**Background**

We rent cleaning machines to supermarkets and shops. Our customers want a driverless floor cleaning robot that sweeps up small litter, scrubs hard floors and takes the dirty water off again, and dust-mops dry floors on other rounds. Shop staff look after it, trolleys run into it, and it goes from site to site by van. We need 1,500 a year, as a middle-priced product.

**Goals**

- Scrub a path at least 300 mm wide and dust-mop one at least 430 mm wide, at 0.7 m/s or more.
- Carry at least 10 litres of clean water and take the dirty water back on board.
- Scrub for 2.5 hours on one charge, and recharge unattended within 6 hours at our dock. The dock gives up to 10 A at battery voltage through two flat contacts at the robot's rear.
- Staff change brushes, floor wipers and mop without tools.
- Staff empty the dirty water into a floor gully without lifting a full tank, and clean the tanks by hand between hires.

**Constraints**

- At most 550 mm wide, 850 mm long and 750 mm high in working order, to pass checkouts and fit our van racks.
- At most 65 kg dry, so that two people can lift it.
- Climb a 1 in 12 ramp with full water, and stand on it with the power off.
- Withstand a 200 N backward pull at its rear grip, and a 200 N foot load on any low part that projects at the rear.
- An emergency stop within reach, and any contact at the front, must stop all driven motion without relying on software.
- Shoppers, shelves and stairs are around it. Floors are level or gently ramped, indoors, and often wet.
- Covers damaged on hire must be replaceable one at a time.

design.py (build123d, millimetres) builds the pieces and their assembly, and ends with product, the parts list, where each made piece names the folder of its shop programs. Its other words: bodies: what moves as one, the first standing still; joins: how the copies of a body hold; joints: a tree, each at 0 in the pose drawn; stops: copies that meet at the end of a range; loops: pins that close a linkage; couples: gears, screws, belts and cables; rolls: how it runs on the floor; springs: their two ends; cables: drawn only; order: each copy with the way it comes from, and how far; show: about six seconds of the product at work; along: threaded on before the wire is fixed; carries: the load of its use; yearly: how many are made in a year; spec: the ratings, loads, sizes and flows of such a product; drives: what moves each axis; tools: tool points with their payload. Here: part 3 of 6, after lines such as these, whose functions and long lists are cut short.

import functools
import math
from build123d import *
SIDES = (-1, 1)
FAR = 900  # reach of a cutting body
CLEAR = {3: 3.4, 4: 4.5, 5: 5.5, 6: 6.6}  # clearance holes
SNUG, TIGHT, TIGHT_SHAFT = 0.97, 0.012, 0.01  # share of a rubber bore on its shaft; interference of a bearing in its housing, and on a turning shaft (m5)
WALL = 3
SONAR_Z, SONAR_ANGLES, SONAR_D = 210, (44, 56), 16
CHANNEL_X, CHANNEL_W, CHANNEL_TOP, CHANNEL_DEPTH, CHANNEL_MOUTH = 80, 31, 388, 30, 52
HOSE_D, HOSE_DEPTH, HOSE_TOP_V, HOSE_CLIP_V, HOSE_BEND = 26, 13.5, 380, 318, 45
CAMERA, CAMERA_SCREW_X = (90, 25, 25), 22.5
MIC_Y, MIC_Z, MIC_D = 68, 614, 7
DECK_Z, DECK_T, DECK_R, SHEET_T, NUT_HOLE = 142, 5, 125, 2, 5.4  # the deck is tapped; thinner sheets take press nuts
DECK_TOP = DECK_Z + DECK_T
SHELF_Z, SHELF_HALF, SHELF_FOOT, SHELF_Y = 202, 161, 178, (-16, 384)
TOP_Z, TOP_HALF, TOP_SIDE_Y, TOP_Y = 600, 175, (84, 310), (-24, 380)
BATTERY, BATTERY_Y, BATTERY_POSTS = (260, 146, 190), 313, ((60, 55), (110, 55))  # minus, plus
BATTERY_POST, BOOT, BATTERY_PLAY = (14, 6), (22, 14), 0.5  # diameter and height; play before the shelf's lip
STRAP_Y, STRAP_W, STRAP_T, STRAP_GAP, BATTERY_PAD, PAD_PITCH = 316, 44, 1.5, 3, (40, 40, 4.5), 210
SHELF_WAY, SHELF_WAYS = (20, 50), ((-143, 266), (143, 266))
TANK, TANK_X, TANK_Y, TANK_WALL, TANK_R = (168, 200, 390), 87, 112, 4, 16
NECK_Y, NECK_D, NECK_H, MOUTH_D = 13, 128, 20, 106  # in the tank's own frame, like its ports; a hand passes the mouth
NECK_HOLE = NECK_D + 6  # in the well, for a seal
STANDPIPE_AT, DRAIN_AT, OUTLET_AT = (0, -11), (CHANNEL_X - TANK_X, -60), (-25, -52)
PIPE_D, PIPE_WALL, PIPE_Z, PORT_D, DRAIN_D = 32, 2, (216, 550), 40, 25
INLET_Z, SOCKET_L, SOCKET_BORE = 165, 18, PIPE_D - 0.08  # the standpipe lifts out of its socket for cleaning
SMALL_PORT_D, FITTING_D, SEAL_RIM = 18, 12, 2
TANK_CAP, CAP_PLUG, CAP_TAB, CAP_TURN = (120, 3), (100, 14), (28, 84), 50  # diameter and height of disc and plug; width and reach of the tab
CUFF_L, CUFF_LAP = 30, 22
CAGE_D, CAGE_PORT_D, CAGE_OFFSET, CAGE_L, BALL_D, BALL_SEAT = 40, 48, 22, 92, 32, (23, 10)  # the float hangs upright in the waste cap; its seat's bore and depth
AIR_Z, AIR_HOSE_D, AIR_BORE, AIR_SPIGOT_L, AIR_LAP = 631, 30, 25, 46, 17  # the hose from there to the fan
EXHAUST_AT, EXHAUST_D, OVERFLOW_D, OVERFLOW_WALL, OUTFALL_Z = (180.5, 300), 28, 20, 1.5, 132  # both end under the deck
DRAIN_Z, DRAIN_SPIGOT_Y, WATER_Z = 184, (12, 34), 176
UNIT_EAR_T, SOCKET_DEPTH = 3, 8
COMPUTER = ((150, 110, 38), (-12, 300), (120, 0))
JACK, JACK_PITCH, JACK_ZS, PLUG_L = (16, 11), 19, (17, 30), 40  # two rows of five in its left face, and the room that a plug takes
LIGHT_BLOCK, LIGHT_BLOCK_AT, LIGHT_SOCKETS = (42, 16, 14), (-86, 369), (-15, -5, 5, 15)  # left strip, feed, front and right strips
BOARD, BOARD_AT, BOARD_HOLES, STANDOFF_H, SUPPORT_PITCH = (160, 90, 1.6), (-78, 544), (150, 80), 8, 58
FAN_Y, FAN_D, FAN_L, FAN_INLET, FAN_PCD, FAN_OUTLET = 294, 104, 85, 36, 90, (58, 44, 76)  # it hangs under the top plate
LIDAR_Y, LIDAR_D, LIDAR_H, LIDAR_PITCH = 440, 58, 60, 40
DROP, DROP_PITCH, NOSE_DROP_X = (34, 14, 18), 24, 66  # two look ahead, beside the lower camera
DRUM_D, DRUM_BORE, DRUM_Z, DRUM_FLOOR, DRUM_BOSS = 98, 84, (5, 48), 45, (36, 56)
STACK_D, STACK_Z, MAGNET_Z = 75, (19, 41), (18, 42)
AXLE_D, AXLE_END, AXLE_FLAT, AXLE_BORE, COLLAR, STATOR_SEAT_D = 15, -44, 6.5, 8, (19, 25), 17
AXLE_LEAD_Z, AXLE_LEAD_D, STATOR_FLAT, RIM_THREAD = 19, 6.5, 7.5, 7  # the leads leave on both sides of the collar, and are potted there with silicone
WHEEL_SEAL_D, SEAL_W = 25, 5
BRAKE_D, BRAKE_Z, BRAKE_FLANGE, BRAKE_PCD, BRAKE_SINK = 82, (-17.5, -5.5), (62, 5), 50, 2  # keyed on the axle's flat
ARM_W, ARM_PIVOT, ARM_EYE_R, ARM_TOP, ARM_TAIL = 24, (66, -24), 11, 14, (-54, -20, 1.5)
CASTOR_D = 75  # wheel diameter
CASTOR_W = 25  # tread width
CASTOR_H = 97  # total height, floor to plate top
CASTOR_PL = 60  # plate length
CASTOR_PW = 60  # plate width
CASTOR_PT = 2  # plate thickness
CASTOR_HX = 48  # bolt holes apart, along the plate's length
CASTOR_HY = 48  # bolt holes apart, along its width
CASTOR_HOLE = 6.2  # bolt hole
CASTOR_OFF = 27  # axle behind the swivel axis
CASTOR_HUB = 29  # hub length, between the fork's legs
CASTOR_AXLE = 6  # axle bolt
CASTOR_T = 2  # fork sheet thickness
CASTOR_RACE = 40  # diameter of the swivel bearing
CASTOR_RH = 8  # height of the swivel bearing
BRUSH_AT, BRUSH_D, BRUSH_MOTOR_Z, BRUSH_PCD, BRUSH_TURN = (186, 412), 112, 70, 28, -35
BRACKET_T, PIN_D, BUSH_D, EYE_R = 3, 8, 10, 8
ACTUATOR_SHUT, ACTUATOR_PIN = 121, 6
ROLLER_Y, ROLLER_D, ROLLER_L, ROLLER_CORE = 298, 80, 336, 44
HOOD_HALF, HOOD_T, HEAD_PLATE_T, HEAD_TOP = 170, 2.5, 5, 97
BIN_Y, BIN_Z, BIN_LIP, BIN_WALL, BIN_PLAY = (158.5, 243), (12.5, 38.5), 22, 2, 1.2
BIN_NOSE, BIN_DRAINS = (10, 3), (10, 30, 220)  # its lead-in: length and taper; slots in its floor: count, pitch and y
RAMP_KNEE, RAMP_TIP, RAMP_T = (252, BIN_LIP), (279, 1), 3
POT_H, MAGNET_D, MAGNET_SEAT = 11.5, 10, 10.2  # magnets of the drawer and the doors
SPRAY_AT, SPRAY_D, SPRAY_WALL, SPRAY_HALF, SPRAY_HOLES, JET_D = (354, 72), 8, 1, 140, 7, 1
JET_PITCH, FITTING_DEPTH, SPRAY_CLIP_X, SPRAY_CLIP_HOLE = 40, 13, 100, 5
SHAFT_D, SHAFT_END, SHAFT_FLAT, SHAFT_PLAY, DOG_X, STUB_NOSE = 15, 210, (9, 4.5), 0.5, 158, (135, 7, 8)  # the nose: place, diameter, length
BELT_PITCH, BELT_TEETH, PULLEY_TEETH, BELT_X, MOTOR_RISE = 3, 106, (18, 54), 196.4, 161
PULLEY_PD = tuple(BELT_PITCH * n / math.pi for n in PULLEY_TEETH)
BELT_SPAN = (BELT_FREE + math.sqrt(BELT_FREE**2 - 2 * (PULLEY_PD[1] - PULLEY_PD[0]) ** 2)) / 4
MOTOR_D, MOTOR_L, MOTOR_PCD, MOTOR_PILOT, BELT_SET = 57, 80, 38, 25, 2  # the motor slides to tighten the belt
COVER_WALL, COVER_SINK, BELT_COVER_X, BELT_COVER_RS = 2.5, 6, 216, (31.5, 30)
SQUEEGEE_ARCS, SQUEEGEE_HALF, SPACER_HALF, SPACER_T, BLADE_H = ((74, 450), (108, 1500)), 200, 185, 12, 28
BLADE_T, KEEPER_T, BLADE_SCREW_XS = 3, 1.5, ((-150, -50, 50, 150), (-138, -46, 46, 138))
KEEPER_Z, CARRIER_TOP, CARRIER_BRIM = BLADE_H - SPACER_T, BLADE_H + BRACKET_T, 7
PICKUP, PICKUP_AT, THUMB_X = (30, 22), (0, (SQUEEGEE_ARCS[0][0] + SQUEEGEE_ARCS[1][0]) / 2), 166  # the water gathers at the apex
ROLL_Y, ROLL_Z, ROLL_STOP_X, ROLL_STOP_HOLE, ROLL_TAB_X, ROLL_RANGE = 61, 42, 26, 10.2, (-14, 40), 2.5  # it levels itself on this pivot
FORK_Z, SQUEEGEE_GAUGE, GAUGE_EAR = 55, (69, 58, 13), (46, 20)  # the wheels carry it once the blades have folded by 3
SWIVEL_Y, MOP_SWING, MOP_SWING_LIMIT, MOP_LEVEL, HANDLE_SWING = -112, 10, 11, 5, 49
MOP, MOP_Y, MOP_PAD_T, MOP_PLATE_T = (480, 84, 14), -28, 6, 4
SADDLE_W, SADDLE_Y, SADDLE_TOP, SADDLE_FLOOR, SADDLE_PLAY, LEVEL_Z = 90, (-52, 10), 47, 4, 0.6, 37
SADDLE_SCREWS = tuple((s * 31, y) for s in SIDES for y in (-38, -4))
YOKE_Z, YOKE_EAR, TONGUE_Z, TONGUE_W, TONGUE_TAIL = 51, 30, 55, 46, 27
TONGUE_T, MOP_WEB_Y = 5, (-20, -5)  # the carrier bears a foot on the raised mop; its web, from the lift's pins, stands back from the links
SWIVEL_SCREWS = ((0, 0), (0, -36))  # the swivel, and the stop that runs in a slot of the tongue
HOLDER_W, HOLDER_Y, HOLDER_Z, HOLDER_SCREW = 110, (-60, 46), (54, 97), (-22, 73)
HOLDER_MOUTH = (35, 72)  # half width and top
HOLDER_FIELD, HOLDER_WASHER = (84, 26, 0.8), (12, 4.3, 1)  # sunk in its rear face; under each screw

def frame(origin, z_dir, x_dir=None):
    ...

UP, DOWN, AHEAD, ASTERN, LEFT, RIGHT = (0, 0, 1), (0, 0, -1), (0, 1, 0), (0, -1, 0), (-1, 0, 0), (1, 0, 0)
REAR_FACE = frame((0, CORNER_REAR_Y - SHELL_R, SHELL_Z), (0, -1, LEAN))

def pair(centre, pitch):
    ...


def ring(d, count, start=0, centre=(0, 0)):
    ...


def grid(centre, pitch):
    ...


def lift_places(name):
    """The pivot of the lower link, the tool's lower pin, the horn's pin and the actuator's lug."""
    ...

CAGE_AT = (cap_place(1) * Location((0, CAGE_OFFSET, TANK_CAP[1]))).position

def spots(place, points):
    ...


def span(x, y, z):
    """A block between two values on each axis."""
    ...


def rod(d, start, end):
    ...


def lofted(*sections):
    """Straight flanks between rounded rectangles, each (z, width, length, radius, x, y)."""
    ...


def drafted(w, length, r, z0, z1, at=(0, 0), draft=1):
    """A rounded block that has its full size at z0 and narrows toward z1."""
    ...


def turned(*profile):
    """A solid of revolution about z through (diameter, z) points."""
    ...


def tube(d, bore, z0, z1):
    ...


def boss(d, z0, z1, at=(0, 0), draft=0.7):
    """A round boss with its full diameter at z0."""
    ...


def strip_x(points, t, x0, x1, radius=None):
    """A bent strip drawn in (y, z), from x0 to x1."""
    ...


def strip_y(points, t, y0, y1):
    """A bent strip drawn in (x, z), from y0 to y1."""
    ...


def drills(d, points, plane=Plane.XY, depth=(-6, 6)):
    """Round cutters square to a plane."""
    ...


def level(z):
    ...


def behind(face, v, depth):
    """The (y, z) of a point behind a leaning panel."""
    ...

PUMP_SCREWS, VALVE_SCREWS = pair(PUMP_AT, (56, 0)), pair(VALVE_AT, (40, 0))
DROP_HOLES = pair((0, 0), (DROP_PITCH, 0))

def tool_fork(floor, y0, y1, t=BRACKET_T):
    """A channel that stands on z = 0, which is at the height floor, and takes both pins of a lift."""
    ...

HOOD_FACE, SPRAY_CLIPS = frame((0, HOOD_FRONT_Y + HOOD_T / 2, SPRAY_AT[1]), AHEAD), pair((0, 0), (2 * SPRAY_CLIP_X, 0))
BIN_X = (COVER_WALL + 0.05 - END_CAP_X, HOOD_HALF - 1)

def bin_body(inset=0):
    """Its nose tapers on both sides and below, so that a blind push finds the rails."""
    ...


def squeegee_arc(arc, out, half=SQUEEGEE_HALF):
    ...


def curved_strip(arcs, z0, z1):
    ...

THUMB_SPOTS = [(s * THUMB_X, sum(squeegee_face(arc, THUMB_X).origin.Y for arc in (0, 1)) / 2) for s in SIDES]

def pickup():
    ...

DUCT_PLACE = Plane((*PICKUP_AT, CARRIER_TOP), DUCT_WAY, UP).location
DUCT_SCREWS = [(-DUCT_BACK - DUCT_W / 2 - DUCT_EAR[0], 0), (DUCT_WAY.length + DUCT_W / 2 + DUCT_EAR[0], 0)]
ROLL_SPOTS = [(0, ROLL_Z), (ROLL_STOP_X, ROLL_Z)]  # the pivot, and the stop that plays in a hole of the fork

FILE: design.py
def make_squeegee_carrier():
    """It roofs the chamber from tip to tip; two thumb screws hold the blades and their spacer under it."""
    mid, tab, apex = BLADE_H + BRACKET_T / 2, ROLL_Y + 1 + BRACKET_T / 2, PICKUP_AT[1]
    (x, y, z), (inner, w) = SQUEEGEE_GAUGE, GAUGE_EAR
    with BuildPart() as carrier:
        add(curved_strip([squeegee_arc(0, BLADE_T + KEEPER_T), squeegee_arc(1, CARRIER_BRIM)], BLADE_H, CARRIER_TOP))
        add(strip_x([(apex, mid), (tab, mid), (tab, ROLL_Z + 8)], BRACKET_T, *ROLL_TAB_X))
        for s in SIDES:  # ears for the gauge wheels
            add(span(sorted((s * inner, s * (x - 2 * BRACKET_T - 1))), (y - w / 2, apex), (BLADE_H, CARRIER_TOP)))
            add(strip_y([(s * inner, mid), (s * (x - BRACKET_T / 2), mid), (s * (x - BRACKET_T / 2), z - 6)], BRACKET_T, y - w / 2, y + w / 2))
        fillet(carrier.edges().filter_by(Axis.X).group_by(Axis.Z)[0], 6)
        add([pickup(), *drills(CLEAR[5], THUMB_SPOTS, level(mid)), *drills(4, spots(DUCT_PLACE, DUCT_SCREWS), level(mid))], mode=Mode.SUBTRACT)
        add(drills(6, ROLL_SPOTS, Plane.XZ.offset(-tab)) + drills(6, [(y, z)], Plane.YZ, (-x, x)), mode=Mode.SUBTRACT)
    return carrier.part


def make_squeegee_fork():
    """Its origin is under the lift's pins."""
    tab = ROLL_Y - BRACKET_T / 2 - lift_places("squeegee")[1].Y
    with BuildPart() as fork:
        add(tool_fork(FORK_Z, -10, 10))
        add(strip_x([(0, BRACKET_T / 2), (tab, BRACKET_T / 2), (tab, ROLL_Z - FORK_Z - 9)], BRACKET_T, *ROLL_TAB_X))
        for d, (x, z) in zip((BUSH_D, ROLL_STOP_HOLE), ROLL_SPOTS):
            add(drills(d, [(x, z - FORK_Z)], Plane.XZ.offset(-tab)), mode=Mode.SUBTRACT)
    return fork.part


# Mop
def make_mop_carrier():
    """Its origin is under the lift's pins."""
    swivel, (rear, front) = SWIVEL_Y - lift_places("mop")[1].Y, MOP_WEB_Y
    with BuildPart() as carrier:
        add(tool_fork(TONGUE_Z, rear, 10, TONGUE_T))
        add(span((-FAR, FAR), (front, FAR), (-1, 2 * TONGUE_T)), mode=Mode.SUBTRACT)  # the links dip here when the mop is up
        with BuildSketch():
            tail, r = swivel - TONGUE_TAIL, -SWIVEL_SCREWS[1][1]
            Polygon((-TONGUE_W / 2, front), (-TONGUE_W / 2, tail), (TONGUE_W / 2, tail), (TONGUE_W / 2, front), align=None)
            with Locations((0, tail)):
                Circle(TONGUE_W / 2)
            with Locations((0, swivel)):
                Circle(BUSH_D / 2, mode=Mode.SUBTRACT)
            half = MOP_SWING_LIMIT - math.degrees(0.2 / r)
            SlotArc(CenterArc((0, swivel), r, -90 - half, 2 * half), PIN_D + 0.4, mode=Mode.SUBTRACT)
        extrude(amount=TONGUE_T)
    return carrier.part


YOKE_SIDE = HOLDER_W / 2 - COVER_WALL - 0.6  # outer face of the ears that carry the holder


def make_mop_yoke():
    mid, (y0, y1), x = YOKE_Z + BRACKET_T / 2, SADDLE_Y, YOKE_SIDE - BRACKET_T / 2
    rear, front, low = y0 - SADDLE_PLAY - BRACKET_T / 2, y1 + SADDLE_PLAY + BRACKET_T / 2, LEVEL_Z - 10
    with BuildPart() as yoke:
        add(strip_x([(rear, low), (rear, mid), (front, mid), (front, low)], BRACKET_T, -YOKE_EAR / 2, YOKE_EAR / 2))
        add(strip_y([(-x, HOLDER_SCREW[1] + 9), (-x, mid), (x, mid), (x, HOLDER_SCREW[1] + 9)], BRACKET_T, HOLDER_SCREW[0] - 22, HOLDER_SCREW[0] + 22))
        add(drills(6, SWIVEL_SCREWS, level(mid)) + drills(PIN_D + 0.1, [(0, LEVEL_Z)], Plane.XZ, (-FAR, FAR)), mode=Mode.SUBTRACT)
        add(drills(NUT_HOLE, [HOLDER_SCREW], Plane.YZ, (-FAR, FAR)), mode=Mode.SUBTRACT)
    return yoke.part


def holder_body(inset=0):
    (y0, y1), (z0, z1) = HOLDER_Y, HOLDER_Z
    with BuildPart() as body:
        add(drafted(HOLDER_W - 2 * inset, y1 - y0 - 2 * inset, 10 - inset, z0 - inset, z1 - inset, (0, (y0 + y1) / 2)))
        fillet(body.edges().group_by(Axis.Z)[-1], 6 - inset)
    return body.part


def holder_mouth():
    """The tongue swings in it."""
    half, top = HOLDER_MOUTH
    with BuildPart() as cut:
        with BuildSketch(Plane.XZ.offset(6 - HOLDER_Y[1])):
            Polygon((-half, HOLDER_Z[0]), (half, HOLDER_Z[0]), (half - 0.6, top), (0.6 - half, top), align=None)
        extrude(amount=FAR, dir=AHEAD)
    return cut.part


def holder_field(depth=1):
    """A shallow field in the rear face, and what lies behind it."""
    w, high, sink = HOLDER_FIELD
    face = frame((0, HOLDER_Y[0], HOLDER_Z[0]), (0, -1, math.tan(math.radians(1))))
    return block(w, high, 3, -sink, depth, (0, HOLDER_SCREW[1] - HOLDER_Z[0] + 2)).moved(face.location)


def make_mop_holder():
    with BuildPart() as holder:
        add(holder_body())
        add([holder_body(COVER_WALL), holder_mouth(), holder_field()], mode=Mode.SUBTRACT)
        for y in (-30, -10, 10):  # flutes in the top
            with BuildSketch(Plane((0, y, HOLDER_Z[1]))):
                SlotOverall(76, 6)
            extrude(amount=-0.6, mode=Mode.SUBTRACT)
        add(drills(CLEAR[4], [HOLDER_SCREW], Plane.YZ, (-FAR, FAR)), mode=Mode.SUBTRACT)
    return holder.part


MOP_TOP = MOP_PAD_T + MOP_PLATE_T


def saddle_body(inset=0):
    y0, y1 = SADDLE_Y
    with BuildPart() as body:
        add(drafted(SADDLE_W - 2 * inset, y1 - y0 - 2 * inset, 6 - inset, MOP_TOP - inset, SADDLE_TOP - inset, (0, (y0 + y1) / 2), 0.7))
    return body.part


def saddle_wells(grow=0):
    """The screws sit at their bottom."""
    return [boss(10 + 2 * grow, SADDLE_TOP + 1 - grow, MOP_TOP + SADDLE_FLOOR - grow, at) for at in SADDLE_SCREWS]


def make_mop_saddle():
    with BuildPart() as saddle:
        add(saddle_body())
        add(saddle_body(WALL), mode=Mode.SUBTRACT)
        add([boss(14, SADDLE_TOP - 1, MOP_TOP, at) for at in SADDLE_SCREWS])
        add(saddle_wells() + drills(CLEAR[4], SADDLE_SCREWS, level(MOP_TOP)), mode=Mode.SUBTRACT)
        add(drills(12, SWIVEL_SCREWS, level(SADDLE_TOP), (1, -WALL)), mode=Mode.SUBTRACT)  # the tips of the swivel's screws
        add(drills(PIN_D + 0.25, [(0, LEVEL_Z)], Plane.XZ, (-FAR, FAR)), mode=Mode.SUBTRACT)
    return saddle.part


def make_mop_plate():
    with BuildPart() as plate:
        with BuildSketch(level(MOP_PAD_T)):
            with Locations((0, MOP_Y)):
                RectangleRounded(MOP[0] - 4, MOP[1] - 4, MOP[2] - 2)
            with Locations(*SADDLE_SCREWS):
                Circle(2, mode=Mode.SUBTRACT)
        extrude(amount=MOP_PLATE_T)
    return plate.part


def make_mop_pad():
    with BuildPart() as pad:
        with BuildSketch():
            with Locations((0, MOP_Y)):
                RectangleRounded(*MOP)
        extrude(amount=MOP_PAD_T)
    return pad.part


def make_control_board():
    with BuildPart() as board:
        with BuildSketch():
            RectangleRounded(*BOARD[:2], 3)
            with Locations(*grid((0, 0), BOARD_HOLES)):
                Circle(1.6, mode=Mode.SUBTRACT)
        extrude(amount=BOARD[2])
    return board.part


# Standard parts
def body_of(*shapes, less=()):
    with BuildPart() as part:
        add(shapes)
        if less:
            add(less, mode=Mode.SUBTRACT)
    return part.part


def hexagon(across, z0, z1):
    with BuildPart() as prism:
        with BuildSketch(level(z0)):
            RegularPolygon(across / 2, 6, major_radius=False)
        extrude(amount=z1 - z0)
    return prism.part


def block(w, length, r, z0, z1, at=(0, 0)):
    with BuildPart() as prism:
        with BuildSketch(Plane((*at, z0))):
            RectangleRounded(w, length, r)
        extrude(amount=z1 - z0)
    return prism.part


@functools.cache
def make_screw(d, length):
    """ISO 7380 button head."""
    head, high, key = {3: (5.7, 1.65, 2), 4: (7.6, 2.2, 2.5), 5: (9.5, 2.75, 3), 6: (10.5, 3.3, 4)}[d]
    shape = turned((0, -length), (0.78 * d, -length), (d, 0.12 * d - length), (d, 0), (head, 0), (head, 0.15 * high), (0.9 * head, 0.4 * high), (0.45 * head, high), (0, high))
    return body_of(shape, less=[hexagon(key, 0.4 * high, high)])


def make_set_screw(d, length):
    return body_of(turned((0, -length), (0.78 * d, -length), (d, 0.12 * d - length), (d, 0), (0, 0)), less=[hexagon(d / 2, -length / 3, 0)])


def make_shoulder_screw(length):
    return body_of(turned((0, -11), (6, -11), (6, 0), (PIN_D - 0.04, 0), (PIN_D - 0.04, length), (13, length), (13, length + 5.5), (0, length + 5.5)), less=[hexagon(4, length + 2, length + 6)])


def make_nut(d, across, high):
    return body_of(hexagon(across, 0, high), less=[rod(d, (0, 0, 0), (0, 0, high))])


def make_press_nut():
    """Self-clinching, M4; its shank lies under z = 0."""
    return body_of(turned((4, -0.9), (NUT_HOLE, -0.9), (NUT_HOLE, 0), (7.9, 0), (7.9, 2), (4, 2)))


def make_lock_nut():
    """ISO 7040, M6."""
    return body_of(make_nut(6, 10, 5.2), turned((6, 5.2), (9.4, 5.2), (8, 7), (6, 7)))


def thumb_head():
    """Collar and knurled disc of the M5 thumb nuts and screws."""
    with BuildPart() as head:
        with BuildSketch(level(6.5)):
            Circle(10)
            with PolarLocations(10, 30, 6):
                Rectangle(0.6, 0.6, rotation=45, mode=Mode.SUBTRACT)
        extrude(amount=5)
        add(rod(10, (0, 0, 0), (0, 0, 7)))
    return head.part


def make_thumb_nut():
    return body_of(thumb_head(), less=[rod(5, (0, 0, 0), (0, 0, 12))])


def make_thumb_screw(length):
    return body_of(thumb_head(), turned((0, -length), (4, -length), (5, 0.5 - length), (5, 0), (0, 0)))


def make_ring(d, bore, high):
    return body_of(tube(d, bore, 0, high))


def make_peg(d, length):
    return body_of(rod(d, (0, 0, 0), (0, 0, length)))


def make_pot_magnet():
    return body_of(turned((0, 0), (13, 0), (13, 4.5), (8, 4.5), (8, POT_H), (4, POT_H), (4, 4), (0, 4)))


def make_grooved_pin(d, grip):
    """Its head lies on z = 0, and an E-clip sits beyond the grip."""
    shank, groove = d - 0.04, d - 2
    return body_of(turned((0, -2), (d + 4, -2), (d + 4, 0), (shank, 0), (shank, grip), (groove, grip), (groove, grip + 0.75), (shank, grip + 0.75), (shank, grip + 2.2), (shank - 1, grip + 2.7), (0, grip + 2.7)))


def make_clip(groove, outside):
    return body_of(tube(outside, groove, 0, 0.7), less=[span((0, outside), (-0.42 * groove, 0.42 * groove), (0, 1))])


def make_bush(length):
    """The flange lies under z = 0."""
    bore = PIN_D + 0.04
    return body_of(turned((bore, -1), (15, -1), (15, 0), (BUSH_D, 0), (BUSH_D, length - 1.4), (BUSH_D - 0.6, length - 1), (bore, length - 1)))


ARM_BUSH_BORE = 8  # shaft diameter
ARM_BUSH_OD = 10  # housing bore
ARM_BUSH_L = 10  # length in all, flange included
ARM_BUSH_FLANGE = 15  # flange diameter
ARM_BUSH_T = 1  # flange thickness
ARM_BUSH_CH = 0.8  # length of the lead-in outside


def make_arm_bush_bush():
    with BuildPart() as bush:
        with Locations((0, 0, ARM_BUSH_T - ARM_BUSH_L)):
            Cylinder(ARM_BUSH_OD / 2, ARM_BUSH_L, align=(Align.CENTER, Align.CENTER, Align.MIN))
        chamfer(bush.edges().filter_by(GeomType.CIRCLE).sort_by(Axis.Z)[0], ARM_BUSH_CH, ARM_BUSH_CH * math.tan(math.radians(30)), reference=bush.faces().filter_by(GeomType.CYLINDER)[0])
        Cylinder(ARM_BUSH_FLANGE / 2, ARM_BUSH_T, align=(Align.CENTER, Align.CENTER, Align.MIN))
        Cylinder(ARM_BUSH_BORE / 2, 3 * ARM_BUSH_L, mode=Mode.SUBTRACT)
        rims = bush.edges().filter_by(GeomType.CIRCLE)
        chamfer(rims.group_by(Axis.Z)[-1].sort_by(SortBy.RADIUS)[0], 0.3 * ARM_BUSH_T)
        fillet(rims.group_by(Axis.Z)[-1].sort_by(SortBy.RADIUS)[-1], 0.2 * ARM_BUSH_T)
    return bush.part


def make_inner_ring(bore, outside, width):
    return make_ring(bore + 0.32 * (outside - bore), bore, width)


def make_outer_ring(bore, outside, width):
    shield, race = bore + 0.32 * (outside - bore) + 0.2, outside - 0.32 * (outside - bore)
    return body_of(turned((outside, 0), (outside, width), (race, width), (race, width - 0.3), (shield, width - 0.3), (shield, 0.3), (race, 0.3), (race, 0)))


def make_lip_seal(outside):
    return body_of(turned((outside, 0), (outside, SEAL_W), (outside - 3, SEAL_W), (outside - 3, 1.5), (AXLE_D + 3, 1.5), (AXLE_D + 3, SEAL_W - 1), (AXLE_D, SEAL_W - 1), (AXLE_D + 1, 0)))


STATOR_SLOTS = 18


def stator_teeth():
    with BuildPart() as teeth:
        with BuildSketch(level(STACK_Z[0])):
            Circle(STACK_D / 2)
            Circle(STACK_D / 2 - 2, mode=Mode.SUBTRACT)
            with PolarLocations(STACK_D / 2 - 1, STATOR_SLOTS, 180 / STATOR_SLOTS):
                Rectangle(4, 2, mode=Mode.SUBTRACT)
            with PolarLocations(29.5, STATOR_SLOTS):
                Rectangle(14, 4)
            Circle(23.5)
            Circle(19, mode=Mode.SUBTRACT)
        extrude(amount=STACK_Z[1] - STACK_Z[0])
    return teeth.part


def make_stator():
    return body_of(stator_teeth(), tube(39, STATOR_SEAT_D - 2 * TIGHT, COLLAR[1], STACK_Z[1]), span((STATOR_FLAT, 12), (-6, 6), (COLLAR[1], STACK_Z[1])))


def make_winding():
    with BuildPart() as coils:
        with BuildSketch(level(STACK_Z[0] - 4)):
            with PolarLocations(29.7, STATOR_SLOTS):
                Rectangle(10, 8)
        extrude(amount=STACK_Z[1] - STACK_Z[0] + 7)
        add(tube(56, 48, STACK_Z[0] - 6, STACK_Z[0] - 3))
        add(stator_teeth(), mode=Mode.SUBTRACT)
    return coils.part


def make_hall_board():
    z = STACK_Z[0] - 6
    return body_of(tube(72, 44, z - 1.6, z), *(rod(2, (*p, z), (*p, z + 1.8)) for p in ring(68, 3, 10)))


def make_magnet_ring():
    with BuildPart() as rotor:
        add(tube(DRUM_BORE - 0.04, STACK_D + 1, *MAGNET_Z))
        with PolarLocations(STACK_D / 2 + 1, 20):
            Box(3, 1.2, 3 * MAGNET_Z[1], mode=Mode.SUBTRACT)  # between the magnets
    return rotor.part


def make_brake_body():
    """Coil, springs and plates, with a lever that frees the wheel for pushing."""
    (z0, z1), arm, bore = BRAKE_Z, AXLE_END + ARM_W, AXLE_D + 0.05
    can = turned((bore, arm), (24, arm), (24, z0), (BRAKE_D - 2, z0), (BRAKE_D, z0 + 1), (BRAKE_D, z1), (30, z1), (30, z1 - 5), (20, z1 - 5), (20, z1), (bore, z1))
    return body_of(can, span((AXLE_FLAT + 0.03, 9), (-4, 4), (arm, z1)), span((-BRAKE_D / 2 - 12, -30), (-5, 5), (z1 - 5, z1 - 2)))


def make_brake_hub():
    """Screwed to the end plate; it drives the friction disc inside the body."""
    d, t = BRAKE_FLANGE
    hub = turned((26, 0), (d, 0), (d, -t), (29, -t), (29, BRAKE_Z[1] - 4.5), (21, BRAKE_Z[1] - 4.5), (21, -1), (26, -1))
    return body_of(hub, less=drills(CLEAR[3], ring(BRAKE_PCD, 3)) + drills(6.5, ring(BRAKE_PCD, 3), level(-t), (0, BRAKE_SINK)))


def make_castor_plate():
    with BuildPart() as plate:
        with Locations((0, 0, -CASTOR_PT / 2)):
            Box(CASTOR_PL, CASTOR_PW, CASTOR_PT)
        fillet(plate.edges().filter_by(Axis.Z), 2.5 * CASTOR_PT)
        with GridLocations(CASTOR_HX, CASTOR_HY, 2, 2):
            Hole(CASTOR_HOLE / 2)
        with Locations((0, 0, -CASTOR_PT)):  # upper ball race
            Cone(0.36 * CASTOR_RACE, 0.46 * CASTOR_RACE, 0.45 * CASTOR_RH, rotation=(180, 0, 0), align=(Align.CENTER, Align.CENTER, Align.MIN))
        floor = CASTOR_PT + CASTOR_RH + CASTOR_T
        with Locations((0, 0, -floor / 2 - 0.2)):  # king pin, riveted under the fork
            Cylinder(CASTOR_AXLE / 2 + 1, floor + 0.4 - CASTOR_PT)
        with Locations((0, 0, -floor - 0.2)):
            Cone(0.8 * CASTOR_AXLE + 1, 0.6 * CASTOR_AXLE, 0.3 * CASTOR_AXLE, rotation=(180, 0, 0), align=(Align.CENTER, Align.CENTER, Align.MIN))
        Cylinder(0.8 * CASTOR_AXLE, CASTOR_PT, mode=Mode.SUBTRACT)  # the pin's head lies sunk in the plate
    return plate.part


def make_castor_fork():
    top, axle = -CASTOR_PT - CASTOR_RH, CASTOR_D / 2 - CASTOR_H
    with BuildPart() as fork:
        with BuildSketch(Plane.YZ):  # bent sheet: a crown and two legs
            with Locations((0, top - CASTOR_H)):
                RectangleRounded(CASTOR_HUB + 2 * CASTOR_T, 2 * CASTOR_H, 2.5 * CASTOR_T)
                RectangleRounded(CASTOR_HUB, 2 * CASTOR_H - 2 * CASTOR_T, 1.5 * CASTOR_T, mode=Mode.SUBTRACT)
        extrude(amount=2 * CASTOR_D, both=True)
        with BuildSketch(Plane.XZ):  # outline from the side
            with Locations((-CASTOR_OFF, axle)):
                Circle(1.3 * CASTOR_AXLE)
            with Locations((0, top - CASTOR_RH / 2)):
                Rectangle(CASTOR_RACE, CASTOR_RH)
            make_hull()
        extrude(amount=CASTOR_D, both=True, mode=Mode.INTERSECT)
        with Locations((0, 0, top)):  # lower ball race
            Cone(CASTOR_RACE / 2, 0.46 * CASTOR_RACE, 0.5 * CASTOR_RH, align=(Align.CENTER, Align.CENTER, Align.MIN))
        with Locations((0, 0, top)):
            Cylinder(CASTOR_AXLE / 2 + 1.1, 3 * CASTOR_RH, mode=Mode.SUBTRACT)
        with Locations(Location((-CASTOR_OFF, 0, axle), (90, 0, 0))):
            Cylinder(CASTOR_AXLE / 2, CASTOR_HUB + 2 * CASTOR_T + 1.6 * CASTOR_AXLE)
        for side in (-1, 1):  # bolt head and nut
            with BuildSketch(Plane((-CASTOR_OFF, side * (CASTOR_HUB / 2 + CASTOR_T), axle), (1, 0, 0), (0, side, 0))):
                RegularPolygon(0.8 * CASTOR_AXLE, 6, major_radius=False)
            extrude(amount=0.65 * CASTOR_AXLE)
    return fork.part


def make_castor_wheel():
    with BuildPart() as wheel:
        with Locations(Location((-CASTOR_OFF, 0, CASTOR_D / 2 - CASTOR_H), (90, 0, 0))):
            Cylinder(CASTOR_D / 2, CASTOR_W)
        fillet(wheel.edges().filter_by(GeomType.CIRCLE), 0.16 * CASTOR_W)
        for side in (-1, 1):
            with Locations(Location((-CASTOR_OFF, side * CASTOR_W / 2, CASTOR_D / 2 - CASTOR_H), (90, 0, 0))):
                Cylinder(0.38 * CASTOR_D, 0.06 * CASTOR_W, mode=Mode.SUBTRACT)  # the rim lies in from the tread
                Cylinder(0.33 * CASTOR_D, 0.6 * CASTOR_W, mode=Mode.SUBTRACT)
        with Locations(Location((-CASTOR_OFF, 0, CASTOR_D / 2 - CASTOR_H), (90, 0, 0))):
            Cylinder(0.9 * CASTOR_AXLE + 2, CASTOR_HUB - 0.4)
            Cylinder(CASTOR_AXLE / 2 + 0.1, 2 * CASTOR_HUB, mode=Mode.SUBTRACT)
    return wheel.part


def clevis(y0, y1, depth):
    """A fork round a pin on the x axis."""
    gap = BRACKET_T / 2 + 0.3
    return body_of(span((-5, 5), (y0, y1), (-6, 6)), less=[span((-gap, gap), (-depth, depth), (-7, 7)), rod(ACTUATOR_PIN + 0.05, (-6, 0, 0), (6, 0, 0))])

def make_actuator():
    """Its rear pin is the x axis, and the rod comes out along y."""
    return body_of(clevis(-6, 17, 12), span((-12, 34), (16, 36), (-12, 12)), rod(20, (0, 35, 0), (0, 88, 0)), rod(22, (22.5, 35, 0), (22.5, 80, 0)), less=[rod(10.1, (0, 37, 0), (0, 89, 0))])


def make_actuator_rod():
    """Its pin is the x axis."""
    return body_of(clevis(-29, 6, 24), rod(10, (0, -83, 0), (0, -28, 0)))


def make_roller():
    with BuildPart() as brush:
        with BuildSketch(level(-ROLLER_L / 2)):
            with PolarLocations(ROLLER_D / 4, 14):  # rows of tufts
                Rectangle(ROLLER_D / 2, 6)
            Circle(ROLLER_D / 2, mode=Mode.INTERSECT)
            Circle(ROLLER_CORE / 2)
        extrude(amount=ROLLER_L)
        (nose, nose_d, nose_l), bore, end = STUB_NOSE, SHAFT_D + 0.2, ROLLER_L / 2
        for s in SIDES:  # a funnel at each end finds the stub; either takes the drive pin
            add(turned((0, s * (nose - SHAFT_PLAY)), (nose_d, s * (nose - SHAFT_PLAY)), (bore, s * (nose + nose_l - SHAFT_PLAY)), (bore, s * (end - 6)), (bore + 16, s * end), (0, s * end)), mode=Mode.SUBTRACT)
            add(span((-14, 14), (-2.1, 2.1), sorted((s * (DOG_X - 3), s * end))), mode=Mode.SUBTRACT)
    return brush.part


def make_roller_motor():
    cuts = [*drills(4, ring(MOTOR_PCD, 4, 45), depth=(0, -8)), rod(8.1, (0, 0, -40), (0, 0, 3))]
    return body_of(turned((0, -MOTOR_L), (MOTOR_D - 4, -MOTOR_L), (MOTOR_D, 2 - MOTOR_L), (MOTOR_D, 0), (MOTOR_PILOT, 0), (MOTOR_PILOT, 2), (0, 2)), less=cuts)


def make_motor_shaft(d, inside, length):
    return body_of(rod(d, (0, 0, -inside), (0, 0, length)), less=[span((d / 2 - 0.5, d), (-d, d), (length - 19, length))])


PULLEY_HUB, PULLEY_L = 7.5, 20.2


def make_pulley(teeth, bore, hub, screw):
    """HTD 3M for a belt of 9; the hub lies on z = 0."""
    d = BELT_PITCH * teeth / math.pi - 0.76
    with BuildPart() as pulley:
        with BuildSketch(level(PULLEY_HUB)):
            Circle(d / 2)
            with PolarLocations(d / 2 - 0.3, teeth):
                Circle(0.95, mode=Mode.SUBTRACT)
        extrude(amount=PULLEY_L - PULLEY_HUB)
        add([rod(hub, (0, 0, 0), (0, 0, PULLEY_HUB)), *(rod(d + 4.5, (0, 0, z), (0, 0, z + 1.2)) for z in (PULLEY_HUB, PULLEY_L - 1.2))])
        add([rod(bore, (0, 0, 0), (0, 0, PULLEY_L)), rod(screw, (0, 0, PULLEY_HUB / 2), (hub, 0, PULLEY_HUB / 2))], mode=Mode.SUBTRACT)
    return pulley.part


def make_belt():
    """Round the roller's pulley at the origin and the motor's along x; its teeth aren't drawn."""
    with BuildPart() as belt:
        for grow, mode in ((1.2, Mode.ADD), (0, Mode.SUBTRACT)):
            small, big = (d / 2 - 0.38 + grow for d in PULLEY_PD)
            a = math.acos((big - small) / BELT_SPAN)
            with BuildSketch():
                with BuildLine():
                    rear = CenterArc((0, 0), big, math.degrees(a), 360 - 2 * math.degrees(a))
                    front = CenterArc((BELT_SPAN, 0), small, -math.degrees(a), 2 * math.degrees(a))
                    Line(rear @ 1, front @ 0)
                    Line(front @ 1, rear @ 0)
                make_face()
            extrude(amount=4.5, both=True, mode=mode)
    return belt.part


def make_brush_motor():
    return body_of(turned((0, -68), (34, -68), (34, -26), (37, -26), (37, 0), (12, 0), (12, 5), (0, 5)), less=[*drills(3, ring(BRUSH_PCD, 4, 45), depth=(0, -6)), rod(6.1, (0, 0, -15), (0, 0, 5))])


BRUSH_HUB_Z, BRUSH_SNAP_Z = (26, 61), 50


def make_brush_shaft():
    """The side brush snaps into its groove."""
    z = BRUSH_MOTOR_Z - BRUSH_SNAP_Z
    return body_of(make_motor_shaft(6, 14, BRUSH_MOTOR_Z - BRUSH_HUB_Z[1] + 15), less=[tube(7, 5.2, z - 1, z + 1)])


def make_side_brush():
    (z0, z1), tip = BRUSH_HUB_Z, BRUSH_D / 2 - 3
    bead = [(6, BRUSH_SNAP_Z + 0.8), (5.4, BRUSH_SNAP_Z + 0.3), (5.4, BRUSH_SNAP_Z - 0.3), (6, BRUSH_SNAP_Z - 0.8)]
    hub = turned((0, z0), (56, z0), (56, z0 + 6), (18, z0 + 16), (18, z1), (6, z1), *bead, (6, z1 - 15), (0, z1 - 15))
    key = span((2.5, 4), (-2, 2), (z1 - 16, z1))  # on the shaft's flat
    tufts = [rod(7, (*a, z0 + 3), (*b, 3)) for a, b in zip(ring(44, 12), ring(2 * tip, 12))]
    return body_of(hub, key, *tufts)


def make_unit(size, _, pitch):
    """A cased unit with two tapped holes in its back and a keyed socket in its face."""
    w, length, h = size
    return body_of(block(w, length, 4, 0, h), less=[*drills(4, pair((0, 0), pitch), depth=(0, 8)), block(0.7 * w, 12, 2, h - SOCKET_DEPTH, h, (0, 10 - length / 2))])


def make_wall_unit(size, _, pitch):
    """A cased unit with two ears, screwed on from the front, and its terminals sunk in its face."""
    w, length, h = size
    ears = block(pitch[0] + 12 if pitch[0] else 14, pitch[1] + 12 if pitch[1] else 14, 3, 0, UNIT_EAR_T)
    return body_of(block(w, length, 4, 0, h), ears, less=[*drills(CLEAR[4], pair((0, 0), pitch)), block(w - 6, length - 8, 2, h - SOCKET_DEPTH, h)])


def make_computer():
    (w, length, h), _, pitch = COMPUTER
    jacks = [span((-w / 2, SOCKET_DEPTH - w / 2), (k * JACK_PITCH - JACK[0] / 2, k * JACK_PITCH + JACK[0] / 2), (z - JACK[1] / 2, z + JACK[1] / 2)) for k in range(-2, 3) for z in JACK_ZS]
    return body_of(block(w, length, 4, 0, h), less=[*drills(4, pair((0, 0), pitch), depth=(0, 8)), *jacks])


def make_light_block():
    w, length, h = LIGHT_BLOCK
    return body_of(block(w, length, 2, 0, h), less=[block(7.4, 5.8, 0.5, h - 5, h, (x, 0)) for x in LIGHT_SOCKETS])


def make_battery():
    (w, length, h), (d, high) = BATTERY, BATTERY_POST
    with BuildPart() as pack:
        add(block(w, length, 8, 0, h))
        fillet(pack.edges().group_by(Axis.Z)[0], 3)
        add([rod(d, (*at, h), (*at, h + high)) for at in BATTERY_POSTS])
    return pack.part


def make_boot():
    """Covers a post of the battery and the lug on it."""
    (d, high), (post, post_h) = BOOT, BATTERY_POST
    return body_of(turned((SNUG * post, 0), (d, 0), (d - 1, high - 4), (10, high), (6, high), (6, post_h + 2), (SNUG * post, post_h + 2)))


def make_fan():
    """Bypass type: the wet air leaves the scroll by a spigot, and the motor is cooled apart from it."""
    x, y, tip = FAN_OUTLET
    can = turned((0, 0), (FAN_D, 0), (FAN_D, 38), (78, 44), (78, FAN_L), (0, FAN_L))
    horn = [rod(30, (0, 0, 19), (x, -y, 19)), rod(32, (x, -y, 2), (x, -y, tip - 22)), rod(EXHAUST_D - 3, (x, -y, 19), (x, -y, tip))]
    air = [rod(FAN_INLET, (0, 0, 0), (0, 0, 12)), rod(76, (0, 0, 12), (0, 0, 34)), rod(24, (0, 0, 20), (x, -y, 20)), rod(EXHAUST_D - 6, (x, -y, 6), (x, -y, tip))]
    return body_of(can, *horn, less=[*air, *drills(4, ring(FAN_PCD, 4, 45), depth=(0, 7)), *drills(6, ring(62, 16), level(FAN_L), (0, -20))])


BALL_REST = 3 + BALL_D / 2 - CAGE_L
BALL_RISE = -BALL_SEAT[1] - math.sqrt(BALL_D**2 - BALL_SEAT[0] ** 2) / 2 - BALL_REST


def make_float_valve():
    """Pushed down into a seal at z = 0; the spigot points along y. A screen covers the cage's windows."""
    (seat, depth), rise, bore = BALL_SEAT, AIR_Z - CAGE_AT.Z, BALL_D + 3
    head = [(CAGE_D, SEAL_RIM), (CAGE_D + 6, SEAL_RIM), (CAGE_D + 6, SEAL_RIM + 2), (AIR_HOSE_D, SEAL_RIM + 2), (AIR_HOSE_D, rise + 15), (0, rise + 15)]
    cage = turned((0, -CAGE_L), (CAGE_D - 1.5, -CAGE_L), (CAGE_D - 1.5, -12), (CAGE_D, -10), *head)
    room = turned((0, 3 - CAGE_L), (bore, 3 - CAGE_L), (bore, -depth), (seat, -depth), (seat, rise + 12), (0, rise + 12))
    windows = [span((-w, w), (-length, length), (6 - CAGE_L, -depth - 8)) for w, length in ((CAGE_D, 7), (7, CAGE_D))]
    tip = (0, AIR_SPIGOT_L, rise)
    return body_of(cage, rod(AIR_BORE / SNUG, (0, 0, rise), tip), less=[room, rod(seat - 1, (0, 0, rise), tip), *windows])


def make_float_ball():
    return body_of(Solid.make_sphere(BALL_D / 2, Plane((0, 0, BALL_REST))))


def make_air_hose():
    """A stretch hose along z. Its cuff is pushed back off the float valve to lift the cap; a collar covers the notch in the well."""
    length, d = FAN_Y - CAGE_AT.Y - 2 * (AIR_SPIGOT_L - AIR_LAP), AIR_HOSE_D
    ribs = [p for z in range(38, int(length) - 24, 5) for p in ((d - 2.5, z), (d, z + 2), (d, z + 3))]
    return body_of(turned((AIR_BORE, 0), (d, 0), (d, 29), (d + 8, 29), (d + 8, 31), (d, 31), (d, 36), *ribs, (d, length), (AIR_BORE, length)))


def make_inlet_socket():
    """Pushed down into a seal in the tank's floor at z = 0; the standpipe stands in it, on an O-ring."""
    foot, floor, bore = INLET_Z - SHELF_Z, PIPE_Z[0] - SHELF_Z, PIPE_D - 2 * PIPE_WALL
    socket = [(PIPE_D, TANK_WALL + 5), (PIPE_D + 7, TANK_WALL + 5), (PIPE_D + 7, floor + SOCKET_L), (PIPE_D + 2, floor + SOCKET_L), (SOCKET_BORE, floor + SOCKET_L - 2), (SOCKET_BORE, floor)]
    return body_of(turned((bore, foot), (PIPE_D - 1, foot), (PIPE_D, foot + 1), *socket, (bore, floor)))


def make_deflector():
    """An elbow on the standpipe; it throws the water against the tank's wall, away from the float."""
    z, bore = SOCKET_L + 16, PIPE_D - 2 * PIPE_WALL
    ways = [rod(PIPE_D + 0.1, (0, 0, 0), (0, 0, SOCKET_L)), rod(bore, (0, 0, 0), (0, 0, z + 15)), rod(bore - 1, (0, 0, z), (-28, 0, z))]
    return body_of(rod(PIPE_D + 6, (0, 0, 0), (0, 0, z + 18)), rod(PIPE_D, (0, 0, z), (-28, 0, z)), less=ways)


def make_cap_seal():
    """A sleeve on the cap's plug, with a thin lip that folds in the tank's mouth."""
    bore, sleeve = CAP_PLUG[0] - 0.8, CAP_PLUG[0] + 3
    return body_of(turned((bore, 0), (sleeve, 0), (sleeve, -1.5), (MOUTH_D + 0.8, -1), (MOUTH_D + 0.8, -2), (sleeve, -3), (sleeve - 1, -10), (bore, -10)))


def make_neck_seal():
    """Pushed down into the well's floor at z = 0."""
    bore, barrel = NECK_D - 0.8, NECK_HOLE + 0.4
    return body_of(turned((bore, SEAL_RIM), (NECK_HOLE + 6, SEAL_RIM), (NECK_HOLE + 6, 0), (barrel, 0), (barrel, 0.2 - WALL), (bore, 0.2 - WALL)))


def make_cuff(pipe):
    """The end of the suction hose, pushed on from z = 0."""
    return body_of(tube(pipe + 7, SNUG * pipe, 0, CUFF_L))


def make_edge_grommet():
    def step(z, grow):
        return z, SHELF_WAY[0] + 2 * grow, SHELF_WAY[1] + 2 * grow, 6 + grow, 0, 0

    barb = lofted(step(-SHEET_T, 0.8), step(-SHEET_T - 2, -0.3))
    return body_of(lofted(step(1, 2), step(0, 2)), lofted(step(0, 0), step(-SHEET_T, 0)), barb, less=[lofted(step(2, -1), step(-6, -1))])


def make_battery_pad():
    return body_of(block(*BATTERY_PAD[:2], 2, 0, BATTERY_PAD[2]))


def make_port_seal(hole, pipe):
    """A top-hat seal, pushed into a tank's wall from z = 0."""
    bore, barrel = SNUG * pipe, hole / SNUG
    return body_of(turned((bore, -SEAL_RIM), (hole + 6, -SEAL_RIM), (hole + 6, 0), (barrel, 0), (barrel, TANK_WALL + 2), (hole - 1, TANK_WALL + 5), (bore, TANK_WALL + 5)))


def tank_elbow(plug, d, drop, spigot, bore, reach):
    """Pushed up into a seal in a tank's floor at z = 0; the spigot points along y."""
    tip = (0, reach, -drop)
    stem = turned((0, -drop - d / 2), (d, -drop - d / 2), (d, -SEAL_RIM - 2), (plug + 4, -SEAL_RIM - 2), (plug + 4, -SEAL_RIM), (plug, -SEAL_RIM), (plug, TANK_WALL + 5), (0, TANK_WALL + 5))
    return body_of(stem, rod(spigot, (0, 0, -drop), tip), less=[rod(bore, (0, 0, 20), (0, 0, -drop - bore / 2 - 0.5)), rod(bore - 1, (0, 0, -drop), tip)])


def make_drain_elbow():
    """Spin-welded under the tank's floor at z = 0, and flush with it inside; the barbed spigot points astern."""
    drop, reach, d = SHELF_Z - DRAIN_Z, TANK_Y + DRAIN_AT[1] - DRAIN_SPIGOT_Y[0], HOSE_D - 7
    stem = turned((0, -drop - DRAIN_D / 2), (DRAIN_D, -drop - DRAIN_D / 2), (DRAIN_D, -3), (PORT_D, -3), (PORT_D, 0), (DRAIN_D, 0), (DRAIN_D, TANK_WALL), (0, TANK_WALL))
    barbs = [p for z in (reach - 6, reach) for p in ((d + 0.2, z - 6), (d + 1.4, z - 6), (d - 0.2, z - 0.5))]
    spigot = turned((0, 0), (d + 0.2, 0), *barbs, (d - 0.6, reach), (0, reach)).moved(frame((0, 0, -drop), ASTERN).location)
    return body_of(stem, spigot, less=[rod(DRAIN_D - 5, (0, 0, 20), (0, 0, -drop - 9)), rod(d - 3, (0, 0, -drop), (0, -reach, -drop))])


def make_hose_clamp():
    """A worm-drive band round z."""
    r = HOSE_D / 2 - 1
    return body_of(tube(2 * r + 1.2, 2 * r - 0.3, -4.5, 4.5), span((r + 0.2, r + 8), (-7, 7), (-5, 5)), rod(7, (r + 4.4, 0, 0), (r + 4.4, 12, 0)))


def make_fan_elbow():
    return tank_elbow(FAN_INLET / SNUG, AIR_HOSE_D, AIR_Z - TOP_Z + SHEET_T, AIR_BORE / SNUG, AIR_BORE - 2, AIR_SPIGOT_L)


def make_strainer():
    return tank_elbow(FITTING_D, FITTING_D, SHELF_Z - WATER_Z, 8, 6, 20)


def inline(d, length, foot, pitch):
    """A unit in the water line, on a foot, with a push-in socket at each end."""
    z = WATER_Z - DECK_TOP
    parts = [rod(d, (0, -length / 2, z), (0, length / 2, z)), block(foot, 24, 3, 0, 3), block(d / 2, 24, 2, 0, z), rod(13, (0, -length / 2 - 8, z), (0, length / 2 + 8, z))]
    return body_of(*parts, less=[*drills(CLEAR[4], pair((0, 0), (pitch, 0))), rod(8, (0, -length, z), (0, length, z))])


def make_pump():
    return inline(42, 90, 66, PUMP_SCREWS[1][0] - PUMP_SCREWS[0][0])


def make_water_valve():
    return inline(28, 34, 50, VALVE_SCREWS[1][0] - VALVE_SCREWS[0][0])


def make_tube_fitting(elbow):
    """Pushed over the end of the spray bar from z = 0."""
    branch = [rod(12, (0, 0, 20), (22, 0, 20))] if elbow else []
    ways = [rod(6, (0, 0, 0), (0, 0, 23)), rod(5, (0, 0, 20), (22, 0, 20)), rod(8, (8, 0, 20), (22, 0, 20))] if elbow else []
    return body_of(rod(14, (0, 0, 0), (0, 0, 28 if elbow else 18)), *branch, less=[rod(SPRAY_D, (0, 0, 0), (0, 0, FITTING_DEPTH)), *ways])


def make_spray_clip():
    """Pushed into the hood's wall at z = 0; the bar lies along x."""
    z, d = SPRAY_AT[0] - HOOD_FACE.origin.Y, SPRAY_CLIP_HOLE
    stem = turned((0, -HOOD_T - 3), (d - 2, -HOOD_T - 3), (d + 0.8, -HOOD_T), (d, -HOOD_T), (d, 0), (0, 0))
    cuts = [rod(SPRAY_D - 0.2, (-6, 0, z), (6, 0, z)), span((-6, 6), (-8, 8), (z + 2.5, 20)), span((-6, 6), (-1.2, 1.2), (-9, 0)), span((-6, 6), (-2, 2), (1.2, z - 5))]
    return body_of(stem, span((-5, 5), (-5, 5), (0, 1.2)), span((-5, 5), (-3.2, 3.2), (0, z - 3)), rod(SPRAY_D + 2.4, (-5, 0, z), (5, 0, z)), less=cuts)


def make_ramp():
    """A rubber strip on the bin's lip, which reaches down to the floor behind the roller."""
    (y, z), (tip, low), back = RAMP_KNEE, RAMP_TIP, BIN_Y[1] - 1
    with BuildPart() as strip:
        with BuildSketch(Plane.YZ.offset(4 - HOOD_HALF)):
            Polygon((back, z - 8), (back + 3, z - 8), (back + 3, z - RAMP_T), (y - 1, z - RAMP_T), (tip - 3, low), (tip, low), (y, z), (back, z), align=None)
        extrude(amount=BIN_X[1] - BIN_NOSE[0] + HOOD_HALF - 6, dir=RIGHT)
        add(bin_body(), mode=Mode.SUBTRACT)
    return strip.part


def make_drain_hose():
    axis, start, cuff = REAR_FACE.location * Location((CHANNEL_X, 0, -HOSE_DEPTH), (-90, 0, 0)), 64, HOSE_CLIP_V - 16
    corner = behind(REAR_FACE, (DRAIN_Z - behind(REAR_FACE, 0, HOSE_DEPTH)[1]) / REAR_FACE.y_dir.Z, HOSE_DEPTH)
    with BuildPart() as hose:
        with BuildLine(Plane.YZ.offset(CHANNEL_X)) as path:
            FilletPolyline((DRAIN_SPIGOT_Y[1], DRAIN_Z), corner, behind(REAR_FACE, start, HOSE_DEPTH), radius=HOSE_BEND)
        with BuildSketch(frame((CHANNEL_X, DRAIN_SPIGOT_Y[1], DRAIN_Z), ASTERN)):
            Circle(HOSE_D / 2 - 1)
            Circle(HOSE_D / 2 - 3.5, mode=Mode.SUBTRACT)
        sweep()
        bend = path.edges().filter_by(GeomType.CIRCLE)[0]
        add([tube(HOSE_D, HOSE_D - 5, -1.5, 1.5).moved(Plane(bend @ (k / 10), RIGHT, bend % (k / 10)).location) for k in range(1, 10)])  # ribs keep the bend open
        ribs = [p for v in range(start, cuff - 6, 7) for p in ((HOSE_D - 3, v), (HOSE_D, v + 2), (HOSE_D, v + 5))]
        plug = [(HOSE_D - 3, cuff - 1), (HOSE_D, cuff), (HOSE_D, HOSE_TOP_V - 22), (HOSE_D + 2, HOSE_TOP_V - 22), (HOSE_D + 2, HOSE_TOP_V - 10), (12, HOSE_TOP_V - 8), (12, HOSE_TOP_V), (0, HOSE_TOP_V), (0, HOSE_TOP_V - 30), (HOSE_D - 7, HOSE_TOP_V - 30)]
        add(turned((HOSE_D - 7, start), *ribs, *plug).moved(axis))
    return hose.part


def make_hose_clip():
    """Stands on the channel's floor."""
    z = CHANNEL_DEPTH - HOSE_DEPTH
    jaws = body_of(rod(HOSE_D + 0.8, (0, -6, z), (0, 6, z)), span((-6, 6), (-6, 6), (0, 5)), less=[rod(HOSE_D - 0.8, (0, -7, z), (0, 7, z)), span((-5, 5), (-7, 7), (1, 6))])
    return body_of(jaws, less=[span((-20, 20), (-7, 7), (z + 7, 40)), *drills(CLEAR[3], [(0, 0)])])


def make_grommet(hole, t):
    bore, rim = hole - 5, hole + 4
    return body_of(turned((bore, 2), (rim, 2), (rim, 0), (hole, 0), (hole, -t), (rim - 1, -t), (hole, -t - 2), (bore, -t - 2)))


def make_level_sensor():
    return body_of(turned((0, -16), (8, -16), (FITTING_D, -12), (FITTING_D, SEAL_RIM), (20, SEAL_RIM), (20, 9), (0, 9)))


def make_lidar():
    return body_of(turned((0, 0), (LIDAR_D, 0), (LIDAR_D, LIDAR_H - 17), (LIDAR_D - 8, LIDAR_H - 15), (LIDAR_D - 12, LIDAR_H), (0, LIDAR_H)), less=drills(4, pair((0, 0), (LIDAR_PITCH, 0)), depth=(0, 8)))


def make_camera():
    w, high, deep = CAMERA
    lenses = drills(9, [(-30, 0), (-8, 0), (14, 0), (32, 0)], level(deep), (0, -1))
    return body_of(block(w, high, high / 2 - 1, 0, deep), less=[*lenses, *drills(3, pair((0, 0), (2 * CAMERA_SCREW_X, 0)), depth=(0, 6))])


def make_drop_sensor():
    w, length, h = DROP
    return body_of(block(w, length, 2, 0, h), less=[*drills(3, DROP_HOLES, depth=(0, 6)), *drills(6, pair((0, 0), (10, 0)), level(h), (0, -1))])


def latched(head, d, length):
    """A barrel behind a head, with two arms whose barbs catch behind a cover."""
    barrel = turned((0, -length), (d - 1, -length), (d + 0.8, -WALL - 0.3), (d - 0.1, -WALL - 0.3), (d - 0.1, 0), (0, 0))
    slits = [span((x, x + 0.6), (-d, d), (-length, -0.5)) for x in (0.8 - d / 2, d / 2 - 1.4)]
    flats = [span((-d, d), sorted((s * (d / 2 - 0.6), s * d)), (-length, -WALL)) for s in SIDES]
    return body_of(head, barrel, less=slits + flats)


def make_sonar():
    return latched(turned((0, 0), (23, 0), (22, 2), (15, 2), (14, 0.5), (0, 0.5)), SONAR_D, 14)


def make_microphone():
    return latched(turned((0, 0), (MIC_D + 2, 0), (MIC_D + 1, 1), (0, 1)), MIC_D, 8)


STOP_D = 16  # threaded body in the hole
STOP_COLLAR = 20  # collar diameter
STOP_COLLAR_H = 5  # collar height
STOP_HEAD = 30  # mushroom head diameter
STOP_HEAD_H = 14  # head height
STOP_RISE = 27  # head's top above the panel, without a key
STOP_TRAVEL = 4  # travel to the latch
STOP_KEY_D = 0  # lock barrel in the head, 0 for twist release
STOP_PANEL = 2  # panel thickness that it is drawn for
STOP_MAX_PANEL = 3.5  # thickest panel
STOP_NUT = 20  # fixing ring diameter
STOP_NUT_H = 4  # fixing ring height
STOP_DEEP = 28  # depth behind the panel's front, without solder tabs
STOP_BLOCK_W = 8.8  # width of one contact block
STOP_BLOCK_L = 17.8  # length of the contact blocks
STOP_BLOCKS = 2  # contact blocks side by side
STOP_SCREW = 0  # head of a terminal screw, turned from behind (0: solder tabs)
STOP_TERM_W = 2.8  # solder tab's width (0: screw terminals)
STOP_TERM_T = 0.5  # solder tab's thickness
STOP_TERM_L = 6  # solder tab's length


def make_stop_body():
    with BuildPart() as body:
        Cylinder(STOP_COLLAR / 2, STOP_COLLAR_H, align=(Align.CENTER, Align.CENTER, Align.MIN))
        fillet(body.edges().group_by(Axis.Z)[-1], 1.2)
        Cylinder(STOP_D / 2, STOP_MAX_PANEL + STOP_NUT_H + 2, rotation=(180, 0, 0), align=(Align.CENTER, Align.CENTER, Align.MIN))
        with Locations((0, 0, STOP_COLLAR_H)):
            Cylinder(0.41 * STOP_D + 0.15, 2 * STOP_TRAVEL + 2, mode=Mode.SUBTRACT)  # the head's stem slides here
    return body.part


def make_stop_head():
    with BuildPart() as head:
        with Locations((0, 0, STOP_RISE - STOP_HEAD_H / 2)):
            Cylinder(STOP_HEAD / 2, STOP_HEAD_H)
        fillet(head.edges().group_by(Axis.Z)[-1], 0.5 * STOP_HEAD_H)
        fillet(head.edges().group_by(Axis.Z)[0], 1.5)
        with Locations((0, 0, STOP_COLLAR_H - 0.8)):
            Cylinder(0.41 * STOP_D, STOP_RISE - STOP_COLLAR_H - 2, align=(Align.CENTER, Align.CENTER, Align.MIN))
        if STOP_KEY_D:
            with Locations((0, 0, STOP_RISE - 1)):
                Cylinder(STOP_KEY_D / 2, 5, align=(Align.CENTER, Align.CENTER, Align.MIN))
            with Locations((0, 0, STOP_RISE + 4)):
                Box(2, 0.55 * STOP_KEY_D, 6, mode=Mode.SUBTRACT)  # keyway
        else:
            with BuildSketch(Plane.XY.offset(STOP_RISE)):  # arrows that show the way to turn
                for a in (0, 120, 240):
                    SlotArc(CenterArc((0, 0), 0.19 * STOP_HEAD, a, 60), 0.035 * STOP_HEAD)
                    with Locations(Location((0.19 * STOP_HEAD * math.cos(math.radians(a)), 0.19 * STOP_HEAD * math.sin(math.radians(a)), 0), (0, 0, a + 30))):
                        RegularPolygon(0.07 * STOP_HEAD, 3)
            extrude(amount=-0.7, mode=Mode.SUBTRACT)
    return head.part


def make_stop_nut():
    with BuildPart() as nut:
        with Locations((0, 0, -STOP_PANEL - STOP_NUT_H / 2)):
            Cylinder(STOP_NUT / 2, STOP_NUT_H)
            with PolarLocations(STOP_NUT / 2, 12):
                Cylinder(0.05 * STOP_NUT, STOP_NUT_H, mode=Mode.SUBTRACT)
            Cylinder(STOP_D / 2, STOP_NUT_H, mode=Mode.SUBTRACT)
    return nut.part
